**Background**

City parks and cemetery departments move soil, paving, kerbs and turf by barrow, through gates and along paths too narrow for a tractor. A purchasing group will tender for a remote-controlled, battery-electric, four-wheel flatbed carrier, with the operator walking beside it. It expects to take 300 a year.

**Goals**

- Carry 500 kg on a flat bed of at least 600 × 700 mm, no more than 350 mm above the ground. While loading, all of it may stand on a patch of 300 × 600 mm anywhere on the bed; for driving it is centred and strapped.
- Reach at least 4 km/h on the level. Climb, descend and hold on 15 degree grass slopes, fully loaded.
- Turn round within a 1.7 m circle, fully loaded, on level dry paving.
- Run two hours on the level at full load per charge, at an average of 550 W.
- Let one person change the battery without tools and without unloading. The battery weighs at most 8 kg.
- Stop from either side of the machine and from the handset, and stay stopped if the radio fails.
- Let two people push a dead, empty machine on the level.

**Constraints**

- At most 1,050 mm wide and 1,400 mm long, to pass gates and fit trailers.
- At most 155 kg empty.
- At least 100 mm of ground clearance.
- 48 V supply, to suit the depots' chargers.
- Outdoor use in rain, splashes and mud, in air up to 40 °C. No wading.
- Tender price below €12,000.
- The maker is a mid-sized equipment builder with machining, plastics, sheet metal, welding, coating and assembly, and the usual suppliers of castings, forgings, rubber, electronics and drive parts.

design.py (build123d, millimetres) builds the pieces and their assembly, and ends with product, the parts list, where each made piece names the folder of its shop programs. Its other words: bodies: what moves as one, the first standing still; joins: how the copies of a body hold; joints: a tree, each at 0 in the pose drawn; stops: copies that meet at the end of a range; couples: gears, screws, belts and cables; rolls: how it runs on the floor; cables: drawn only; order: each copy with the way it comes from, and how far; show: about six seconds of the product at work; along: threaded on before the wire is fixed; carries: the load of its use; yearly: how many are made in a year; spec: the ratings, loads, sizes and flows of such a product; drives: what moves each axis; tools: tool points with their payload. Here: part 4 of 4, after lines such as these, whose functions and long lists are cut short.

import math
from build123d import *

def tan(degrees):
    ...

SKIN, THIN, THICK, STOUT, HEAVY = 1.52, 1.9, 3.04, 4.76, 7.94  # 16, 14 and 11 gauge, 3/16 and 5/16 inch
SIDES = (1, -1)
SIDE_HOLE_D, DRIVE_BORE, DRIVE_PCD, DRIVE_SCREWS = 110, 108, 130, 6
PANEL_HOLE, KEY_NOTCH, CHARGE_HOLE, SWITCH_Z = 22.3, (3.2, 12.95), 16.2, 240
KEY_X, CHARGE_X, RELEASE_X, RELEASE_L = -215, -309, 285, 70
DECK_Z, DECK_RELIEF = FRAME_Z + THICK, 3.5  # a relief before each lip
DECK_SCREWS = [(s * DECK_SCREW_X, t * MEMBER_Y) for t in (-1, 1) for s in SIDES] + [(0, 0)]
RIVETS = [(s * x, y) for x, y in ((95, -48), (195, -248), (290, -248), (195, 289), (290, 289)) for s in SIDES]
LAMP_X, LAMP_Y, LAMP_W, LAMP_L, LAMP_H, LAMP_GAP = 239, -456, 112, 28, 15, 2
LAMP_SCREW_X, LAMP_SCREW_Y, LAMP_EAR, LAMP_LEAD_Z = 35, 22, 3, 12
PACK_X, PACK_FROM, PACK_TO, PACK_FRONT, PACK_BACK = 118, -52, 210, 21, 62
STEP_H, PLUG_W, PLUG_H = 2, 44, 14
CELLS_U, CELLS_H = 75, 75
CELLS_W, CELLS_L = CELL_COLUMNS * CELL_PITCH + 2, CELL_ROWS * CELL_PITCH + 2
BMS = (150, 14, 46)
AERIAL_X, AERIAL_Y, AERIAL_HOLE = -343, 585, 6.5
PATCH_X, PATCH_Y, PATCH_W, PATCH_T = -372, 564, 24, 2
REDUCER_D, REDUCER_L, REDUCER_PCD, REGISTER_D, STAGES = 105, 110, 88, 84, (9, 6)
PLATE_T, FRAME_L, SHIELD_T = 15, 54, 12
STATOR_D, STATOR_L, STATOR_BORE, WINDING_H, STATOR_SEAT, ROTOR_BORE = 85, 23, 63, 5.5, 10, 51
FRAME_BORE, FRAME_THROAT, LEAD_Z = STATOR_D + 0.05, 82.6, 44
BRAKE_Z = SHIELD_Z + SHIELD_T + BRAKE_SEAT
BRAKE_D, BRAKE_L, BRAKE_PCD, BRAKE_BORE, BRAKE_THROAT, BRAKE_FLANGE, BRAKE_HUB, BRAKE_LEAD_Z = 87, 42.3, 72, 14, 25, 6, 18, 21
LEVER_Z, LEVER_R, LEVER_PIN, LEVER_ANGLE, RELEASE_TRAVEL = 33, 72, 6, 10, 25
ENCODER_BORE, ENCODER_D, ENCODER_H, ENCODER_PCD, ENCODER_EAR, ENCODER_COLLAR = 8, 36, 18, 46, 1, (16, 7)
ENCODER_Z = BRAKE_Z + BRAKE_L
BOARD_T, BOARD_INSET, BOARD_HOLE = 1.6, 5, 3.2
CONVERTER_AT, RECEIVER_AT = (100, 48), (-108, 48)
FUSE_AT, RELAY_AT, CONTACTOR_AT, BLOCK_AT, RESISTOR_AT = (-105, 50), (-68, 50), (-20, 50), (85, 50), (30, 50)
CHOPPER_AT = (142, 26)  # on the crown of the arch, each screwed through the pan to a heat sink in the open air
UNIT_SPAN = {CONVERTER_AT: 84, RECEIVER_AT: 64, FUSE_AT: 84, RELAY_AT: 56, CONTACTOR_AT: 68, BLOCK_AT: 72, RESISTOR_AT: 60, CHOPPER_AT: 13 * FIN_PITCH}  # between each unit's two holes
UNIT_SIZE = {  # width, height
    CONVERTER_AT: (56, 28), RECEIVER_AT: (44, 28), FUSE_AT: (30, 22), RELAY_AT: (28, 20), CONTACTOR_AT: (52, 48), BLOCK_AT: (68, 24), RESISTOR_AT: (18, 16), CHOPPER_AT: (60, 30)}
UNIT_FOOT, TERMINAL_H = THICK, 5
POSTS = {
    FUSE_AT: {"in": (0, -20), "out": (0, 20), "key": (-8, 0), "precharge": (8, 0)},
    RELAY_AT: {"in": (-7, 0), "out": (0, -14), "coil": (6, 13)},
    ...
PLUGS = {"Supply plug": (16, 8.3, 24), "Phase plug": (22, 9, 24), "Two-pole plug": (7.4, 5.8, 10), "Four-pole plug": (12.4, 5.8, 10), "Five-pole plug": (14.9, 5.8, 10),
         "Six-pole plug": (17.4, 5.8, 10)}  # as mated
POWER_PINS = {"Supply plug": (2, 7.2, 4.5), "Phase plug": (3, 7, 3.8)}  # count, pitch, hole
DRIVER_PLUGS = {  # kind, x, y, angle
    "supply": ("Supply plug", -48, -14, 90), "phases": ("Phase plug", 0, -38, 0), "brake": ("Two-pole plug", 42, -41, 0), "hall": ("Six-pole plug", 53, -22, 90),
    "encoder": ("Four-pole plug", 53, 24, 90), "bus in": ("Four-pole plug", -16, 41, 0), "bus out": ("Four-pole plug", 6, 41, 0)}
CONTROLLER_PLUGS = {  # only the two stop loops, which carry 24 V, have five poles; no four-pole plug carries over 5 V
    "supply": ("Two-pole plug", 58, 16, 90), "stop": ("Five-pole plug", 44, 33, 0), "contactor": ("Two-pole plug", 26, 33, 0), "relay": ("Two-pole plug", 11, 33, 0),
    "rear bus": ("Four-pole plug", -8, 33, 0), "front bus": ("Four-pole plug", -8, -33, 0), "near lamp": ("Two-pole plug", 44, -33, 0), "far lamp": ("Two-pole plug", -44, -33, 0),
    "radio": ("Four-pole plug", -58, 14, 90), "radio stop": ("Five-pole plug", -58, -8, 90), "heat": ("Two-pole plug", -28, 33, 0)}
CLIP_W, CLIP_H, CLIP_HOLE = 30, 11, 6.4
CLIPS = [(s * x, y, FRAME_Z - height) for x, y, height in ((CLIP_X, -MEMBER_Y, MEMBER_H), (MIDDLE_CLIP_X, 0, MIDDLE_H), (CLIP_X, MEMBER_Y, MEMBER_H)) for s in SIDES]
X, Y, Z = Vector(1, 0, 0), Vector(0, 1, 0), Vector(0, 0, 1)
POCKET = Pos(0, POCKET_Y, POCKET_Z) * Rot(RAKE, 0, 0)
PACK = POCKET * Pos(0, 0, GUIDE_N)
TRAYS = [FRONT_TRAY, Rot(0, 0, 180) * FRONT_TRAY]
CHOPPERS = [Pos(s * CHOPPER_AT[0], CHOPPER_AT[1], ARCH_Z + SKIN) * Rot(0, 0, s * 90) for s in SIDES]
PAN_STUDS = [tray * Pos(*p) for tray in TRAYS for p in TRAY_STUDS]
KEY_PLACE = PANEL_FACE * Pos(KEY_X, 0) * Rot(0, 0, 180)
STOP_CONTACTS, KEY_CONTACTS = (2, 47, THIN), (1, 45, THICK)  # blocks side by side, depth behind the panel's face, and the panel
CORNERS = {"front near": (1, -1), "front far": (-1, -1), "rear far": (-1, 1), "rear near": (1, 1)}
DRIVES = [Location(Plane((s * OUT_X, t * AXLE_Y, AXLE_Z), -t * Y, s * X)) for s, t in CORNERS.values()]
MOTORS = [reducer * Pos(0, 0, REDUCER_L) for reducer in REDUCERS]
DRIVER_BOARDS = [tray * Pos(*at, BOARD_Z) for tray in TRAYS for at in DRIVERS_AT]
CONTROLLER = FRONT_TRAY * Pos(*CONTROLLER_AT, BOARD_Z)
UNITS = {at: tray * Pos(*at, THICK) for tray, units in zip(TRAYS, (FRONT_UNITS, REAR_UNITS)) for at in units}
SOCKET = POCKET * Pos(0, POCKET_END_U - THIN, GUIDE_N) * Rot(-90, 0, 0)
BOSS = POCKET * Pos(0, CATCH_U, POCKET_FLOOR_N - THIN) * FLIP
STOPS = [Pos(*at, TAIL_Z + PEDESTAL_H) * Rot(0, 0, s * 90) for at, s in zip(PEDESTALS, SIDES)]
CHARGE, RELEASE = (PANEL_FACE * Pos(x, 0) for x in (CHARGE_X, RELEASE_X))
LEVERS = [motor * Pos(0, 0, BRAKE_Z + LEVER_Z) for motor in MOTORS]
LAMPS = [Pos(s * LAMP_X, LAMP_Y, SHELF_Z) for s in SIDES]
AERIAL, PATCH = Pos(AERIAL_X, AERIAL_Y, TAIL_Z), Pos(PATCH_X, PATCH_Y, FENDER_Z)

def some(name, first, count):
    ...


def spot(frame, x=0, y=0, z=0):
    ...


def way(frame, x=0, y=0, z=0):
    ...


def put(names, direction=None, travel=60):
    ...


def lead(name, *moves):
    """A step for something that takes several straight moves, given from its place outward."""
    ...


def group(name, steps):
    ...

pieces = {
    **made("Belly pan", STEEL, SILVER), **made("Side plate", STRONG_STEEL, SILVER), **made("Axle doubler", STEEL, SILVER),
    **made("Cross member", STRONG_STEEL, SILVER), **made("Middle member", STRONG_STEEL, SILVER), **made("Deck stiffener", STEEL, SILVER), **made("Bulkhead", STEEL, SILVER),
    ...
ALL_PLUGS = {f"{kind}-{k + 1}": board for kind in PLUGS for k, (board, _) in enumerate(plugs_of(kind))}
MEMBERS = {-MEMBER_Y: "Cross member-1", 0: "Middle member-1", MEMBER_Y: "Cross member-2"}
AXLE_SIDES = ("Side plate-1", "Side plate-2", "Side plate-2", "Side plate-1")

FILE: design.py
joins = [[a, b, how] for how, pairs in {
    "weld": [*[(side, other) for side in some("Side plate", 1, 2) for other in ("Belly pan-1", "Bulkhead-1", "Tail plate-1", *MEMBERS.values(), *some("Seal ledge", 1, 2))],
             ("Bulkhead-1", "Cross member-1"), ("Tail plate-1", "Cross member-2"), *zip(some("Seal ledge", 1, 2), some("Cross member", 1, 2)),
             *zip(some("Axle doubler", 1, 4), AXLE_SIDES), *[(f"Axle doubler-{k + 1}", f"Cross member-{k // 2 + 1}") for k in range(4)],
             *[(f"Deck stiffener-{k + 1}", member) for k in range(4) for member in ("Middle member-1", f"Cross member-{k // 2 + 1}", f"Seal ledge-{k // 2 + 1}")],
             *[(f"Frame brace-{k + 1}", member) for k in range(4) for member in ("Middle member-1", f"Cross member-{k // 2 + 1}")],
             *[(part, "Tail plate-1") for part in some("Cover bracket", 1, 4) + some("Stop pedestal", 1, 2)],
             *[(pipe, other) for pipe in some("Drain pipe", 1, 2) for other in ("Pocket liner-1", "Belly pan-1")],
             *[(cheek, other) for cheek in some("Pocket cheek", 1, 2) for other in ("Pocket liner-1", "Pocket face-1", "Tail plate-1")],
             ("Nose member-1", "Belly pan-1"), ("Bulkhead-1", "Belly pan-1"), ("Tail plate-1", "Belly pan-1"), ("Catch boss-1", "Pocket liner-1"),
             *[(stiffener, other) for stiffener in some("Tail stiffener", 1, 2) for other in ("Tail plate-1", "Cross member-2", "Belly pan-1")],
             *[(foot, "Grab bar-1") for foot in some("Bar foot", 1, 2)],
             *[(f"Lashing eye-{k + 1}", f"Side plate-{k // 2 + 1}") for k in range(4)]],
    "press": [*[(nut, "Bulkhead-1") for nut in some("Lamp nut", 1, 4)], *[(f"Cover nut-{k + 1}", f"Cover bracket-{k // 4 * 2 + k % 2 + 1}") for k in range(8)],
              *[(f"Doubler pin-{k + 1}", part) for k in range(8) for part in (f"Axle doubler-{k // 2 + 1}", AXLE_SIDES[k // 2])],
              *[(part, "Belly pan-1") for part in some("Tray stud", 1, len(PAN_STUDS)) + some("Guard stud", 1, 4) + some("Panel nut", 1, 12)], *[(f"Fender nut-{k + 1}", f"Side plate-{k // 3 + 1}") for k in range(6)],
              *[(part, "Control tray-1") for part in some("Standoff", 1, 12) + some("Unit stud", 1, 4)],
              *[(part, "Power tray-1") for part in some("Standoff", 13, 8) + some("Unit stud", 5, 10)]],
    "solder": [(plug, board) for plug, board in ALL_PLUGS.items()],
    "stake": [*[(rivet, "Deck-1") for rivet in some("Rivet", 1, len(RIVETS))], *[(nut, "Nose member-1") for nut in some("Bar nut", 1, 2)],
              *[(f"Deck nut-{k + 1}", MEMBERS[y]) for k, (_, y) in enumerate(DECK_SCREWS)]],
    "snap": [(f"Cable clip-{k + 1}", MEMBERS[y]) for k, (_, y, _) in enumerate(CLIPS)],
    "glue": [*[(pad, "Cell block-1") for pad in some("Cell pad", 1, 4)], ("Cell manager-1", "Cell block-1"), ("Patch aerial-1", "Far fender-1"),
             ("Pack vent-1", "Pack back-1"), ("Nose seal-1", "Seal ledge-1"), ("Tail seal-1", "Seal ledge-2"), *zip(some("Lip seal", 1, 2), some("Side plate", 1, 2)),
             *[(lip, across) for lip in some("Lip seal", 1, 2) for across in ("Nose seal-1", "Tail seal-1")],
             *zip(some("Heat pad", 1, 4), ("Control tray-1", "Control tray-1", "Power tray-1", "Power tray-1"))],
}.items() for a, b in pairs]

UP_SLOPE, OUT_OF_FACE = way(POCKET, y=1), way(POCKET, z=1)
PACK_TRAVEL, CATCH_TRAVEL = 260, 8
bodies = {
    "chassis": ["Belly pan-1"],
    "pack": ["Pack front-1", "Pack back-1", *some("Pack screw", 1, 6), "Cell block-1", *some("Cell pad", 1, 4), "Cell manager-1", "Pack plug-1", "Pack vent-1"],
    "catch": ["Catch pin-1"], "near stop button": ["Stop button head-1"], "far stop button": ["Stop button head-2"], "release": ["Release handle-1"],
}
joints = [
    # The catch's own spring pushes it home; a hand draws it back to take the pack out
    {"name": "catch", "type": "slide", "on": "chassis", "moves": "catch", "at": spot(BOSS), "axis": -OUT_OF_FACE, "range": [0, CATCH_TRAVEL], "holds_by": ["Catch pin-1", "Catch body-1"]},
    {"name": "pack", "type": "slide", "on": "chassis", "moves": "pack", "at": spot(PACK), "axis": UP_SLOPE, "range": [0, PACK_TRAVEL], "comes_out": True,
     "holds_by": ["Catch pin-1", "Pack back-1"], "after": {"catch": CATCH_TRAVEL}},
    *[{"name": button, "type": "slide", "on": "chassis", "moves": button, "at": spot(STOPS[k]), "axis": -Z, "range": [0, 5], "holds_by": [f"Stop button head-{k + 1}", f"Stop button body-{k + 1}"]}
      for k, button in enumerate(("near stop button", "far stop button"))],
    # Pulled with about 120 N, the handle lifts all four brakes; a quarter turn locks it there, which this slide leaves out
    {"name": "release", "type": "slide", "on": "chassis", "moves": "release", "at": spot(RELEASE), "axis": Y, "range": [0, RELEASE_TRAVEL], "holds_by": ["Release handle-1", "Release body-1"]},
]
couples, drives, drive_groups, wheel_steps = [], [], [], []
for index, (corner, (side, end)) in enumerate(CORNERS.items()):
    def own(name, count=1):
        """This corner's copies of a piece."""
        return some(name, index * count + 1, count)

    def one(name):
        return f"{name}-{index + 1}"

    wheel, carrier, rotor, out, axle = f"{corner} wheel", f"{corner} carrier", f"{corner} rotor", side * X, spot(DRIVES[index])
    wheel_in, wheel_out, motor_in, motor_out = (own(f"{kind} bearing {part}", 2) for kind in ("Wheel", "Motor") for part in ("inner", "outer"))
    stub_keys, bore_clips, brake = own("Shaft key", 2), own("Bore circlip", 2), f"{corner} brake"
    bodies[wheel] = [*map(one, ("Wheel shaft", "Tyre", "Inner tube", "Rim flap", "Wheel hub", "Hub key", "Hub cap", "Cap screw", "Inner spacer", "Bearing shim", "Shaft nut", "Reducer output")),
                     *own("Rim dish", 2), *own("Rim screw", 4), *own("Rim nut", 4), *own("Wheel screw", 4), *stub_keys, *wheel_in]
    bodies[carrier], bodies[brake] = [one("Reducer carrier")], [one("Brake lever")]
    bodies[rotor] = [*map(one, ("Rotor shaft", "Rotor hub", "Motor rotor", "Reducer sun", "Sun pin", "Brake key", "Brake disc", "Brake circlip", "Encoder hub", "Encoder set screw")), *motor_in]
    joints += [{"name": body, "type": "hinge", "on": "chassis", "moves": body, "at": axle, "axis": X} for body in (wheel, carrier, rotor)]
    joints.append({"name": brake, "type": "hinge", "on": "chassis", "moves": brake, "at": spot(LEVERS[index]), "axis": way(LEVERS[index], y=-1), "range": [0, LEVER_ANGLE]})
    couples += [{"follows": carrier, "drive": wheel, "ratio": STAGES[1], "between": [one("Reducer carrier"), one("Reducer output")], "unit": True},
                {"follows": rotor, "drive": carrier, "ratio": STAGES[0], "between": [one("Reducer sun"), one("Reducer carrier")], "unit": True},
                {"follows": brake, "drive": "release", "ratio": LEVER_ANGLE / RELEASE_TRAVEL, "cable": True} if side > 0 else
                {"follows": brake, "drive": brake.replace("far", "near"), "ratio": 1, "cable": True}]
    # 2.4 N m x 54 x 0.9 = 117 N m, and 240 at the driver's brief 43 A; 3200 rpm / 54 = 355 degrees a second, 4.5 km/h.
    # At 639 kg each wheel needs 16 N m on the level, 96 on a 15 degree slope (111 on grass), 32 more for each m/s2, and 225 to turn on the spot at a friction of 1.
    # The brake holds 216 N m; dropped at speed, it puts 288 at most through the reducer.
    drives.append({"joint": wheel, "by": [one("Motor stator"), one("Motor rotor")], "rated": 115, "peak": 240, "speed": 355, "brake": True})
    joins += [[a, b, "press"] for a, b in (
        *[(part, one("Wheel shaft")) for part in wheel_in], (one("Shaft seal"), one("Bearing housing")),  # the outer rings slide in H7 bores; the keys lie shut in their hubs
        *[(part, one("Rotor shaft")) for part in (*motor_in, *map(one, ("Rotor hub", "Sun pin")))],
        (one("Sun pin"), one("Reducer sun")), (one("Gear seal"), one("Motor plate")))]
    joins += [[one("Motor stator"), one("Motor frame"), "glue"], [one("Motor rotor"), one("Rotor hub"), "glue"],
              [one("Brake circlip"), one("Rotor shaft"), "snap"], *[[clip, one("Bearing housing"), "snap"] for clip in bore_clips]]
    key_way, brake_key_way, lead_way = way(DRIVES[index], y=1), way(MOTORS[index], y=1), way(MOTORS[index], x=1)
    drive_groups += [
        group(f"{corner} shaft", [put(one("Wheel shaft")), put([wheel_in[0], wheel_out[0]], -out, 130), put(one("Inner spacer"), -out, 110), put(one("Hub key"), key_way, 20)]),
        group(f"{corner} axle", [
            put(one("Bearing housing")), put(bore_clips[0], out), put(bore_clips[1], -out), put(f"@{corner} shaft", out, 140), put(one("Bearing shim"), -out, 90),
            put([wheel_in[1], wheel_out[1]], -out, 90), put(one("Shaft nut"), -out, 70), put(one("Shaft seal"), out), put(one("Housing O-ring"), -out, 110),
            *[lead(key, 6 * s * key_way, -60 * out) for key, s in zip(stub_keys, SIDES)]]),
        group(f"{corner} armature", [
            put(one("Rotor shaft")), put(one("Rotor hub"), out), put(one("Motor rotor"), out), put([motor_in[0], motor_out[0]], out, 30),
            put([motor_in[1], motor_out[1]], -out, 100), put(one("Reducer sun"), out, 40), put(one("Sun pin"), lead_way, 40)]),
        group(f"{corner} field", [put(one("Motor frame")), put([one("Motor stator"), one("Motor windings")], -out, 70), put(one("Motor grommet"), lead_way, 20)]),
        group(f"{corner} gear motor", [
            put([*map(one, ("Reducer case", "Reducer output", "Reducer carrier"))]), put(one("Motor plate"), -out, 20), put(one("Gear seal"), -out, 30),
            put(f"@{corner} armature", -out), put(f"@{corner} field", -out, 150), put(one("Wave washer"), -out, 90), put(one("Shim"), -out, 90),
            put(one("Motor shield"), -out, 90), put(own("Tie screw", 4), -out, 100), put(one("Brake key"), brake_key_way, 20),
            put([*map(one, ("Brake body", "Brake disc", "Brake lever"))], -out, 80), put(one("Brake circlip"), -out), put(own("Brake screw", 3), -out, 70),
            put([one("Encoder case"), one("Encoder hub")], -out, 30), put(own("Encoder screw", 2), -out, 30), put(one("Encoder set screw"), lead_way, 20)]),
        # The axle goes in from outside; the gear motor is lowered into the bay with its leads free, and pushed onto the stub
        put(f"@{corner} axle", out, 130), put(own("Flange screw", DRIVE_SCREWS), out, 40),
        lead(f"@{corner} gear motor", -52 * out, 70 * lead_way, 90 * lead_way + 14 * Z, -110 * out, 200 * Z),
        put(own("Screw seal", 4), out), put(own("Reducer screw", 4), out, 90)]
    outer_dish, inner_dish = own("Rim dish", 2)
    wheel_steps += [
        group(f"{corner} tyre", [put([*map(one, ("Tyre", "Inner tube", "Rim flap"))]), put(outer_dish, out, 80), put(inner_dish, -out, 80), put(own("Rim screw", 4), out), put(own("Rim nut", 4), -out)]),
        put(one("Wheel hub"), out), put(f"@{corner} tyre", out, 100), put(own("Wheel screw", 4), out), put(one("Hub cap"), out), put(one("Cap screw"), out)]

FRONT_UP, REAR_UP = (way(tray, z=1) for tray in TRAYS)
boards = {board: group(board, [put(board), put([plug for plug in ALL_PLUGS if ALL_PLUGS[plug] == board], up, 20)])
          for board, up in zip([*some("Motor driver", 1, 4), "Controller-1"], (FRONT_UP, FRONT_UP, REAR_UP, REAR_UP, FRONT_UP))}
order = [
    group("near side", [put("Side plate-1"), put(some("Fender nut", 1, 3), -X, 10), put(["Axle doubler-1", "Axle doubler-4"], -X),
                        put(some("Doubler pin", 1, 2) + some("Doubler pin", 7, 2), X, 20), put(some("Lashing eye", 1, 2), X, 20)]),
    group("far side", [put("Side plate-2"), put(some("Fender nut", 4, 3), X, 10), put(["Axle doubler-2", "Axle doubler-3"], X), put(some("Doubler pin", 3, 4), -X, 20),
                       put(some("Lashing eye", 3, 2), -X, 20)]),
    group("bulkhead", [put("Bulkhead-1"), put(some("Lamp nut", 1, 4), -Z, 10)]),
    *[group(f"bracket {k + 1}", [put(f"Cover bracket-{k + 1}"), put(f"Cover nut-{nut}", -OUT_OF_FACE, 10), put(f"Cover nut-{nut + 2}", -UP_SLOPE, 10)]) for k, nut in enumerate((1, 2, 5, 6))],
    group("tail", [put("Tail plate-1"), put([f"@bracket {k + 1}" for k in range(4)], Z), put(some("Stop pedestal", 1, 2), Z, 20), put(some("Tail stiffener", 1, 2), -Z)]),
    group("ladder", [put("Middle member-1"), put(some("Deck stiffener", 1, 2), -Y, 20), put(some("Deck stiffener", 3, 2), Y, 20), put(some("Frame brace", 1, 2), -Y, 20),
                     put(some("Frame brace", 3, 2), Y, 20), put("Cross member-1", -Y, 20), put("Cross member-2", Y, 20), put(some("Seal ledge", 1, 2), Z, 20)]),
    group("pocket", [put("Pocket liner-1"), put("Catch boss-1", -OUT_OF_FACE), put("Pocket cheek-1", X), put("Pocket cheek-2", -X), put("Pocket face-1", Z)]),
    put("Belly pan-1"), put(some("Tray stud", 1, 4), -FRONT_UP, 20), put(some("Tray stud", 5, 4), -REAR_UP, 20), put(some("Guard stud", 1, 4), Z, 20), put(some("Panel nut", 1, 12), -Y, 10),
    put("Nose member-1", X, 720), put("@bulkhead", X, 720), put("@tail", Z), put("@near side", X), put("@far side", -X),
    put("@ladder", Z, 110), put("@pocket", UP_SLOPE, 200), put(some("Drain pipe", 1, 2), -Z, 100),
    put(some("Deck nut", 1, 5), Z, 20), put(some("Bar nut", 1, 2), -Y, 20), put(some("Drain valve", 1, 4), -Z, 20), put(some("Lamp grommet", 1, 2), -Y, 10),
    lead("Near guide-1", -20 * X, 300 * UP_SLOPE), lead("Far guide-1", 20 * X, 300 * UP_SLOPE), put(some("Guide screw", 1, 3), X, 20), put(some("Guide screw", 4, 3), -X, 20),
    *[lead(clip, -10 * Z, math.copysign(150, -y) * Y, 200 * Z) for clip, (_, y, _) in zip(some("Cable clip", 1, len(CLIPS)), CLIPS)],
    put(some("Marker lamp", 1, 2), Z), put(some("Lamp screw", 1, 4), Z),
    *drive_groups, lead("Pack socket-1", -25 * UP_SLOPE, -130 * Y, 200 * Z), put(some("Socket screw", 1, 2), UP_SLOPE, 300), *boards.values(),
    group("control tray", [
        put("Control tray-1"), put(some("Standoff", 1, 12) + some("Unit stud", 1, 4), -FRONT_UP, 20), put(some("Heat pad", 1, 2), FRONT_UP),
        *[put(part, FRONT_UP) for part in (*some("@Motor driver", 1, 2), "@Controller-1", "Converter-1", "Radio receiver-1")], put(some("Board screw", 1, 12) + some("Unit nut", 1, 4), FRONT_UP)]),
    group("power tray", [
        put("Power tray-1"), put(some("Standoff", 13, 8) + some("Unit stud", 5, 10), -REAR_UP, 20), put(some("Heat pad", 3, 2), REAR_UP),
        *[put(part, REAR_UP) for part in (*some("@Motor driver", 3, 2), "Main fuse-1", "Contactor-1", "Distribution block-1", "Precharge resistor-1", "Precharge relay-1")],
        put(some("Board screw", 13, 8) + some("Unit nut", 5, 10), REAR_UP)]),
    put(some("Heat sink", 1, 2), -Z), put(some("Sink screw", 1, 2) + some("Sink screw", 5, 2), Z, 20),
    *[lead(chopper, 5 * Z + 30 * Y, 35 * Z, -s * CHOPPER_AT[0] * X, 200 * Z) for chopper, s in zip(some("Braking chopper", 1, 2), SIDES)], put(some("Sink screw", 3, 2) + some("Sink screw", 7, 2), Z, 20),
    put("Fin guard-1", -Z, 80), put(some("Guard nut", 1, 4), -Z, 20),
    lead("@control tray", 15 * FRONT_UP, 220 * Z), put(some("Tray nut", 1, 4), FRONT_UP, 20),
    lead("@power tray", 15 * REAR_UP, 220 * Z), put(some("Tray nut", 5, 4), REAR_UP, 20),
    # The aerial's nut and the stop buttons' contacts go in through the hand holes; the panels are wired on the bench, with 200 of slack in their leads
    put("Stub aerial-1", Z), lead("Aerial nut-1", -40 * Z, 30 * X, 60 * Y), put("Tail grommet-1", Z, 20),
    *[step for k in (1, 2) for step in (put([f"Stop button body-{k}", f"Stop button head-{k}"], Z), lead(f"Stop contacts-{k}", -60 * Z, 90 * Y))],
    group("release panel", [put("Release panel-1"), put(["Release body-1", "Release handle-1"], Y, 90), put("Release nut-1", -Y, 80)]),
    group("key panel", [put("Key panel-1"), put("Key switch-1", Y), put("Key contacts-1", -Y), put("Charge socket-1", -Y), put("Charge nut-1", Y, 20)]),
    put(some("Panel gasket", 1, 2), Y, 20), put(["@release panel", "@key panel"], Y, 90), put(some("Panel screw", 1, 12), Y, 20),
    group("bar", [put("Grab bar-1"), put(some("Bar foot", 1, 2), Y)]),
    put("Nose panel-1", -Y, 100), put("@bar", -Y), put(some("Bar screw", 1, 2), -Y),
    group("deck", [put("Deck-1"), put("Tread sheet-1", Z), put(some("Rivet", 1, len(RIVETS)), Z, 20)]),
    put(["Nose seal-1", "Tail seal-1"], Z), put(some("Lip seal", 1, 2), Z), put("@deck", Z), put(some("Deck screw", 1, 5), Z),
    *[lead(cover, 30 * Z, 120 * OUT_OF_FACE) for cover in some("Tail cover", 1, 2)],
    put([f"Cover screw-{k}" for k in (1, 2, 5, 6)], OUT_OF_FACE, 20), put([f"Cover screw-{k}" for k in (3, 4, 7, 8)], UP_SLOPE, 20),
    put("Near fender-1", X), put(some("Fender screw", 1, 3), X, 20), put("Far fender-1", -X), put(some("Fender screw", 4, 3), -X, 20), put("Patch aerial-1", Z),
    *wheel_steps,
    group("cells", [put("Cell block-1"), put("Cell manager-1", -UP_SLOPE), put(some("Cell pad", 1, 2), OUT_OF_FACE), put(some("Cell pad", 3, 2), -OUT_OF_FACE)]),
    group("pack", [put("Pack back-1"), put("Pack vent-1", -OUT_OF_FACE), put("@cells", OUT_OF_FACE, 80),
                   put("Pack plug-1", OUT_OF_FACE), put("Pack front-1", OUT_OF_FACE), put(some("Pack screw", 1, 6), OUT_OF_FACE)]),
    put("@pack", UP_SLOPE, 300), put(["Catch body-1", "Catch pin-1"], -OUT_OF_FACE),
]


def cable(diameter, colour, *corners, body="chassis", bend=3.3):
    """A cable along straight runs, bent to a radius of so many diameters at each corner."""
    ways = [(b - a).normalized() for a, b in zip(corners, corners[1:])]
    through = [(corners[0], ways[0])]
    for corner, before, after in zip(corners[1:], ways, ways[1:]):
        reach = max(bend * diameter * tan(before.get_angle(after) / 2), diameter)
        through += [(corner - before * reach, before), (corner + after * reach, after)]
    through.append((corners[-1], ways[-1]))
    return {"d": diameter, "finish": f"{colour} rubber", "through": [[body, list(point), list(direction)] for point, direction in through]}


def off_plug(board, plug, rise):
    """From a plug's back straight up to a height over its board."""
    kind, x, y, _ = plug
    return [spot(board, x, y, BOARD_T + PLUGS[kind][2]), spot(board, x, y, rise)]


def post(unit, name, rise, frame=None):
    """From a unit's terminal straight up to a height over its foot."""
    return [spot(frame or UNITS[unit], *POSTS[unit][name], z) for z in (UNIT_SIZE[unit][1] + TERMINAL_H, rise)]


def off_face(frame, point, direction, length):
    return [spot(frame, *point), spot(frame, *point) + way(frame, *direction) * length]


def clip(index, offset, heading=1):
    """Through one of the clips, toward the rear or (-1) the front."""
    x, y, z = CLIPS[index]
    return [Vector(x + offset, y + heading * s * 30, z - CLIP_H / 2 - 1.5) for s in (-1, 1)]


def back(points):
    return points[::-1]


def driver(index, plug, rise):
    return off_plug(DRIVER_BOARDS[index], DRIVER_PLUGS[plug], rise)


def controller(plug, rise):
    return off_plug(CONTROLLER, CONTROLLER_PLUGS[plug], rise)


def socket(x, length=36):
    return off_face(SOCKET, (x, 0, -16), (0, 0, -1), length)


def converter(x, length):
    return off_face(UNITS[CONVERTER_AT], (x, UNIT_SPAN[CONVERTER_AT] / 2 - 8, 12), (0, 1, 0), length)


def receiver(x):
    return off_face(UNITS[RECEIVER_AT], (x, UNIT_SPAN[RECEIVER_AT] / 2 - 8, 12), (0, 1, 0), 20)


def key_contacts(y):
    return off_face(KEY_PLACE, (0, y, -KEY_CONTACTS[1]), (0, 0, -1), 30)


def stop_contacts(index, y, height):
    """From a stop button's terminal straight down to a height over the floor."""
    terminal = spot(STOPS[index], 0, y, -STOP_CONTACTS[1])
    return [terminal, Vector(terminal.X, terminal.Y, height)]


def release_cable(near, far, offset, *corners):
    """A Bowden cable from the handle: its sheath ends on one brake's lever and its wire on the other's, so it draws the two together."""
    eyes = [spot(LEVERS[k], LEVER_R) for k in (near, far)]
    start = off_face(RELEASE, (0, offset, -RELEASE_L), (0, 0, -1), 25)
    sheath = cable(5, "black", *start, *corners, eyes[0] + Vector(75, 0, 36), eyes[0] + 30 * X, eyes[0], bend=8)
    wire = cable(1.5, "grey", *eyes)
    levers = [f"{list(CORNERS)[k]} brake" for k in (near, far)]
    sheath["through"][0][0], sheath["through"][-1][0], wire["through"][0][0], wire["through"][-1][0] = "release", levers[0], *levers
    return [sheath, wire]


# Electrics
# 48 V rail: pack (13S5P, 25 Ah, 100 A from its manager) - blind-mate plug - 100 A fuse - contactor - distribution block, in 16 mm2. The four drivers take 80 A at most.
# Charging, 7 A: charge socket - the plug's two small poles - the manager's one-way port, so the socket's pins are dead. It stops at 95%, to leave room for braking energy.
# Braking: down 15 degrees with 500 kg the motors return 1.3 kW, 25 A, which the pack takes. If it is full, cold or cut off, two choppers on the block hold the bus at 54.4 V
#   and burn up to 1.8 kW; each has a 30 A fuse and 2 x 2.5 mm2. The drivers report that voltage, and the controller then slows to 0.75 km/h, which the choppers bear for good:
#   108 W each, on 2.2 W/K of guarded fins and pan, hold them at 74 C in air of 25 C, and at 89 C in air of 40 C. If mud chokes the fins, their thermostats, in series by two cores,
#   open the enable line at 110 C, so the brakes hold the carrier well before the cut-outs open at 140 C.
# 48 V keyed, 5 A: branch fuse - key switch - converter, and nothing else, so the key always ends the 24 V rail.
# Precharge, 2 A: second branch fuse - relay - 27 ohm - block. The controller closes the relay for two seconds before the contactor, and then opens it.
# 24 V rail, 4 A: converter - controller, which switches the coils of contactor (0.2 A) and relay (0.04 A) and the two lamps (0.1 A each), and makes 5 V for the receiver and 3.3 V for itself.
# Each wheel has its own driver, fed from the block through a 30 A fuse by 2 x 4 mm2; it makes 12 V for its gates, 5 V for its sensors and 3.3 V for itself.
#   It works its supply current out from its three shunts, and holds that to 20 A: rated torque at full speed on 44 V, and peak torque at a third of the speed.
#   Motor: three half bridges, by three leads of 2.5 mm2 (21 A, 43 A briefly). Hall sensors and thermistor: six cores. Encoder: four cores. The leads are laced inside their grommets.
#   Brake: 24 V, 0.83 A, by two cores, behind a 1 A fuse and between two switches; the driver chops 48 V at half duty to lift it, and at a quarter to keep it lifted on 5 W.
#   Safe state: a reset of its processor, the loss of the enable line, 60 A in a leg or 1.1 A in the brake's coil turns all six MOSFETs and both brake switches off, by gates
#   and a latch of their own. The controller then misses that driver on the bus, and stops the others.
# Bus: CAN and a 5 V enable line in four cores, from the controller to the two front drivers and to the two rear ones.
# Stop buttons, two in series by four cores: one contact of each lies in the coils of contactor and relay, the other in the enable line, which shuts the drivers by itself.
#   The processors read it through 47 kilohm, and can't raise it. Releasing a button starts nothing until the sticks are centred and the handset is reset.
# Brake release: its switch lies in series with the buttons' enable contacts, so nothing drives while the handle is pulled.
# Radio: the receiver's SBUS goes to the controller, and a coaxial lead to each aerial. When frames fail the controller brakes by the motors at 2 m/s2, which a load bears
#   without sliding. The receiver's two stop relays lie in the buttons' two loops, by four cores: they open a second after frames fail, and at once for the handset's own button.
# A cable of several cores is drawn as one, to one terminal; the pack's copper straps of 16 mm2 and its balance ribbon are drawn round, by their thickness
cables = [
    *[cable(3, colour, *[spot(PACK, s * x, u, n) for x, u, n in ((PLUG_W / 2, -39, 0), (90, -39, 0), (90, -23, -30), (BMS[0] / 2, -23, -30))], body="pack") for s, colour in zip(SIDES, ("red", "black"))],
    *[cable(2, colour, *[spot(PACK, x, u, n) for u, n in ((-27, (PACK_FRONT - PACK_BACK + BMS[2]) / 2 - 4), (-27, 14), (CELLS_U - CELLS_L / 2, 14))], body="pack")
      for x, colour in ((45, "red"), (-27, "white"), (-45, "black"))],
    cable(3, "grey", *[spot(PACK, 0, u, n) for u, n in ((-43, -PLUG_H / 2), (-43, -30), (CELLS_U - CELLS_L / 2 - BMS[1], -30))], body="pack"),
    cable(8, "red", *socket(13), *back(post(FUSE_AT, "in", 82))),
    cable(8, "red", *post(FUSE_AT, "out", 86), *back(post(CONTACTOR_AT, "in", 86))),
    cable(8, "red", *post(CONTACTOR_AT, "out", 86), *back(post(BLOCK_AT, "plus", 86))),
    cable(8, "black", *socket(-13), *back(post(BLOCK_AT, "minus", 82))),
    cable(4, "grey", *socket(0, 28), Vector(0, 386, 160), Vector(0, 490, 160), *back(off_face(CHARGE, (0, 0, -THICK - 7.5), (0, 0, -1), 62))),
    cable(3, "red", *post(FUSE_AT, "key", 114), Vector(-150, 250, 275), *clip(5, 8), *back(key_contacts(13))),
    cable(3, "red", *key_contacts(-13), *clip(5, 2, -1), Vector(-150, 225, 268), Vector(-60, 190, 292), Vector(38, 110, 290), *clip(2, 12, -1), *back(converter(22, 24))),
    cable(3, "red", *post(FUSE_AT, "precharge", 42), *back(post(RELAY_AT, "in", 42))),
    cable(3, "red", *post(RELAY_AT, "out", 38), spot(UNITS[RELAY_AT], 20, -46, 38), spot(UNITS[RESISTOR_AT], -20, -46, 38), *back(post(RESISTOR_AT, "in", 38))),
    cable(3, "red", *post(RESISTOR_AT, "out", 48), *back(post(BLOCK_AT, "precharge", 48))),
    cable(3, "grey", *controller("relay", 42), Vector(1, -50, 211), Vector(40, 62, 211), Vector(52, 84, 208), Vector(60, 104, 236), *back(post(RELAY_AT, "coil", 52))),
    cable(6, "black", *post(BLOCK_AT, "near chopper", 100), spot(UNITS[FUSE_AT], 0, -10, 100), *back(post(CHOPPER_AT, "bus", 84, CHOPPERS[0]))),
    cable(6, "black", *post(BLOCK_AT, "far chopper", 62), *back(post(CHOPPER_AT, "bus", 62, CHOPPERS[1]))),
    cable(3, "yellow", *controller("heat", 52), *clip(3, -12), Vector(-70, 62, 262), *back(post(CHOPPER_AT, "heat", 70, CHOPPERS[1]))),
    cable(3, "yellow", *post(CHOPPER_AT, "heat link", 56, CHOPPERS[1]), *back(post(CHOPPER_AT, "heat link", 56, CHOPPERS[0]))),
    cable(3, "yellow", *off_face(RELEASE, (-10, 0, 10 - RELEASE_L), (-1, 0, 0), 12), *back(stop_contacts(0, -13, SWITCH_Z))),
    cable(4, "yellow", *stop_contacts(0, 13, 205), *back(stop_contacts(1, 13, 205))),
    *release_cable(3, 2, 4, Vector(RELEASE_X, 440, 260), Vector(RELEASE_X, 311, 260)),
    *release_cable(0, 1, -4, Vector(RELEASE_X + 25, 440, 260), Vector(RELEASE_X + 25, 300, 260), Vector(RELEASE_X + 25, 0, 232), Vector(RELEASE_X + 25, -311, 250)),
    cable(3, "black", *post(BLOCK_AT, "converter", 44), *clip(2, 4, -1), *back(converter(16, 24))),
    cable(7, "black", *post(BLOCK_AT, "front near", 60), *clip(2, -8, -1), Vector(18, -115, 262), *back(driver(0, "supply", 56))),
    cable(7, "black", *post(BLOCK_AT, "front far", 68), *clip(3, 6, -1), Vector(-20, -115, 268), *back(driver(1, "supply", 56))),
    cable(7, "black", *post(BLOCK_AT, "rear far", 58), *back(driver(2, "supply", 53))),
    cable(7, "black", *post(BLOCK_AT, "rear near", 58), *back(driver(3, "supply", 53))),
    cable(3, "grey", *converter(-16, 16), spot(UNITS[CONVERTER_AT], -30, 50, 40), *back(controller("supply", 35))),
    *[cable(3, colour, *off_face(UNITS[RECEIVER_AT], (8, y, UNIT_SIZE[RECEIVER_AT][1]), (0, 0, 1), 14), *back(controller(plug, 37)))
      for colour, y, plug in (("grey", 14, "radio"), ("yellow", -2, "radio stop"))],
    cable(4, "yellow", *controller("stop", 48), Vector(40, -50, 220), Vector(44, 74, 220), Vector(200, 100, 235), *clip(4, 0), *back(stop_contacts(0, 0, 250))),
    *[cable(2, colour, *[point + 1.25 * s * X for point in (*controller("contactor", 36), Vector(16, -50, 220), Vector(20, 62, 220), Vector(20, 96, 208), Vector(20, 112, 250))],
            *back(post(CONTACTOR_AT, name, 76))) for s, colour, name in ((1, "red", "coil plus"), (-1, "black", "coil minus"))],
    *[cable(3, "grey", *controller(plug, 74), *clip(k, 0, -1), *back(off_face(LAMPS[k], (0, LAMP_L / 2, LAMP_LEAD_Z), (0, 1, 0), 52))) for k, plug in enumerate(("near lamp", "far lamp"))],
    cable(4, "violet", *controller("front bus", 30), *back(driver(1, "bus in", 30))),
    cable(4, "violet", *controller("rear bus", 44), Vector(-18, -50, 204), Vector(46, 66, 202), Vector(68, 92, 208), Vector(66, 150, 214), *back(driver(3, "bus in", 34))),
    *[cable(4, "violet", *driver(k + 1, "bus out", 28), *back(driver(k, "bus in", 28))) for k in (0, 2)],
    cable(2, "white", *receiver(-10), *clip(3, -2), Vector(-58, 100, 272), *clip(5, -5), Vector(-250, 470, 268), Vector(AERIAL_X + 25, AERIAL_Y - 8, 275), Vector(AERIAL_X, AERIAL_Y, 275), spot(AERIAL, z=-10)),
    cable(2, "white", *receiver(-16), *clip(3, -6), Vector(-64, 100, 272), *clip(5, -11), Vector(AERIAL_X, PATCH_Y, 260), *back(off_face(PATCH, (PATCH_W / 2, 0, PATCH_T / 2), (1, 0, 0), AERIAL_X - PATCH_X - PATCH_W / 2))),
]

for k, motor in enumerate(MOTORS):
    def from_windings(inward, up, length):
        """One of the four leads that lie two by two in the motor's grommet."""
        return [point + 1.6 * (inward * way(motor, z=1) + up * Z) for point in off_face(motor, (STATOR_BORE / 2 + 5.3, 0, PLATE_T + LEAD_Z), (1, 0, 0), length)]

    cables += [
        *[cable(3, "orange", *from_windings(*lead_out), *[point + pole * POWER_PINS["Phase plug"][1] * way(motor, z=1) for point in back(driver(k, "phases", rise))])
          for pole, lead_out, rise in ((1, (1, 1, 40), 76), (0, (-1, 1, 52), 68), (-1, (1, -1, 68), 50))],
        cable(3, "grey", *from_windings(-1, -1, (66, 84)[k % 2]), *back(driver(k, "hall", (48, 86)[k % 2]))),
        cable(3, "grey", *off_face(motor, (BRAKE_D / 2, 0, BRAKE_Z + BRAKE_LEAD_Z), (1, 0, 0), 12), spot(motor, 66, 0, BRAKE_Z + BRAKE_LEAD_Z) - 38 * Z, *back(driver(k, "brake", 28))),
        cable(3, "grey", *off_face(motor, (ENCODER_D / 2, 0, ENCODER_Z + ENCODER_H / 2), (1, 0, 0), 26), spot(motor, LEVER_R, 0, ENCODER_Z + ENCODER_H / 2) + 35 * Z, *back(driver(k, "encoder", 70)))]

product = {
    "name": "Four-wheel all-terrain flatbed carrier, 500 kg", "yearly": 300,
    "pieces": pieces, "bodies": bodies, "joins": joins, "joints": joints, "couples": couples, "drives": drives, "cables": cables, "order": order,
    "stops": [{"joint": "pack", "at": 0, "between": ["Pack back-1", "Pocket liner-1"]}],
    "rolls": {"along": [0, -1, 0], "wheels": [[f"{corner} wheel", f"Tyre-{k + 1}"] for k, corner in enumerate(CORNERS)]},
    "tools": [{"on": "Deck-1", "at": [0, 0, DECK_Z], "payload_kg": 500}],
    "carries": [{"on": ["Tread sheet-1", "Deck-1"], "newtons": 4900}],
    "show": [
        {"light": True, "seconds": 0.2}, {"move": {"roll": 700}, "seconds": 2}, {"move": {"roll": 0}, "seconds": 1.6},
        {"move": {"catch": CATCH_TRAVEL}, "seconds": 0.3}, {"move": {"pack": 180}, "seconds": 0.9}, {"move": {"pack": 0}, "seconds": 0.9}, {"move": {"catch": 0}, "seconds": 0.3}],
    "spec": {"size": [945, 1266, 445], "grams": 139000, "volts": 48, "watts": 550, "run_hours": 2},
}
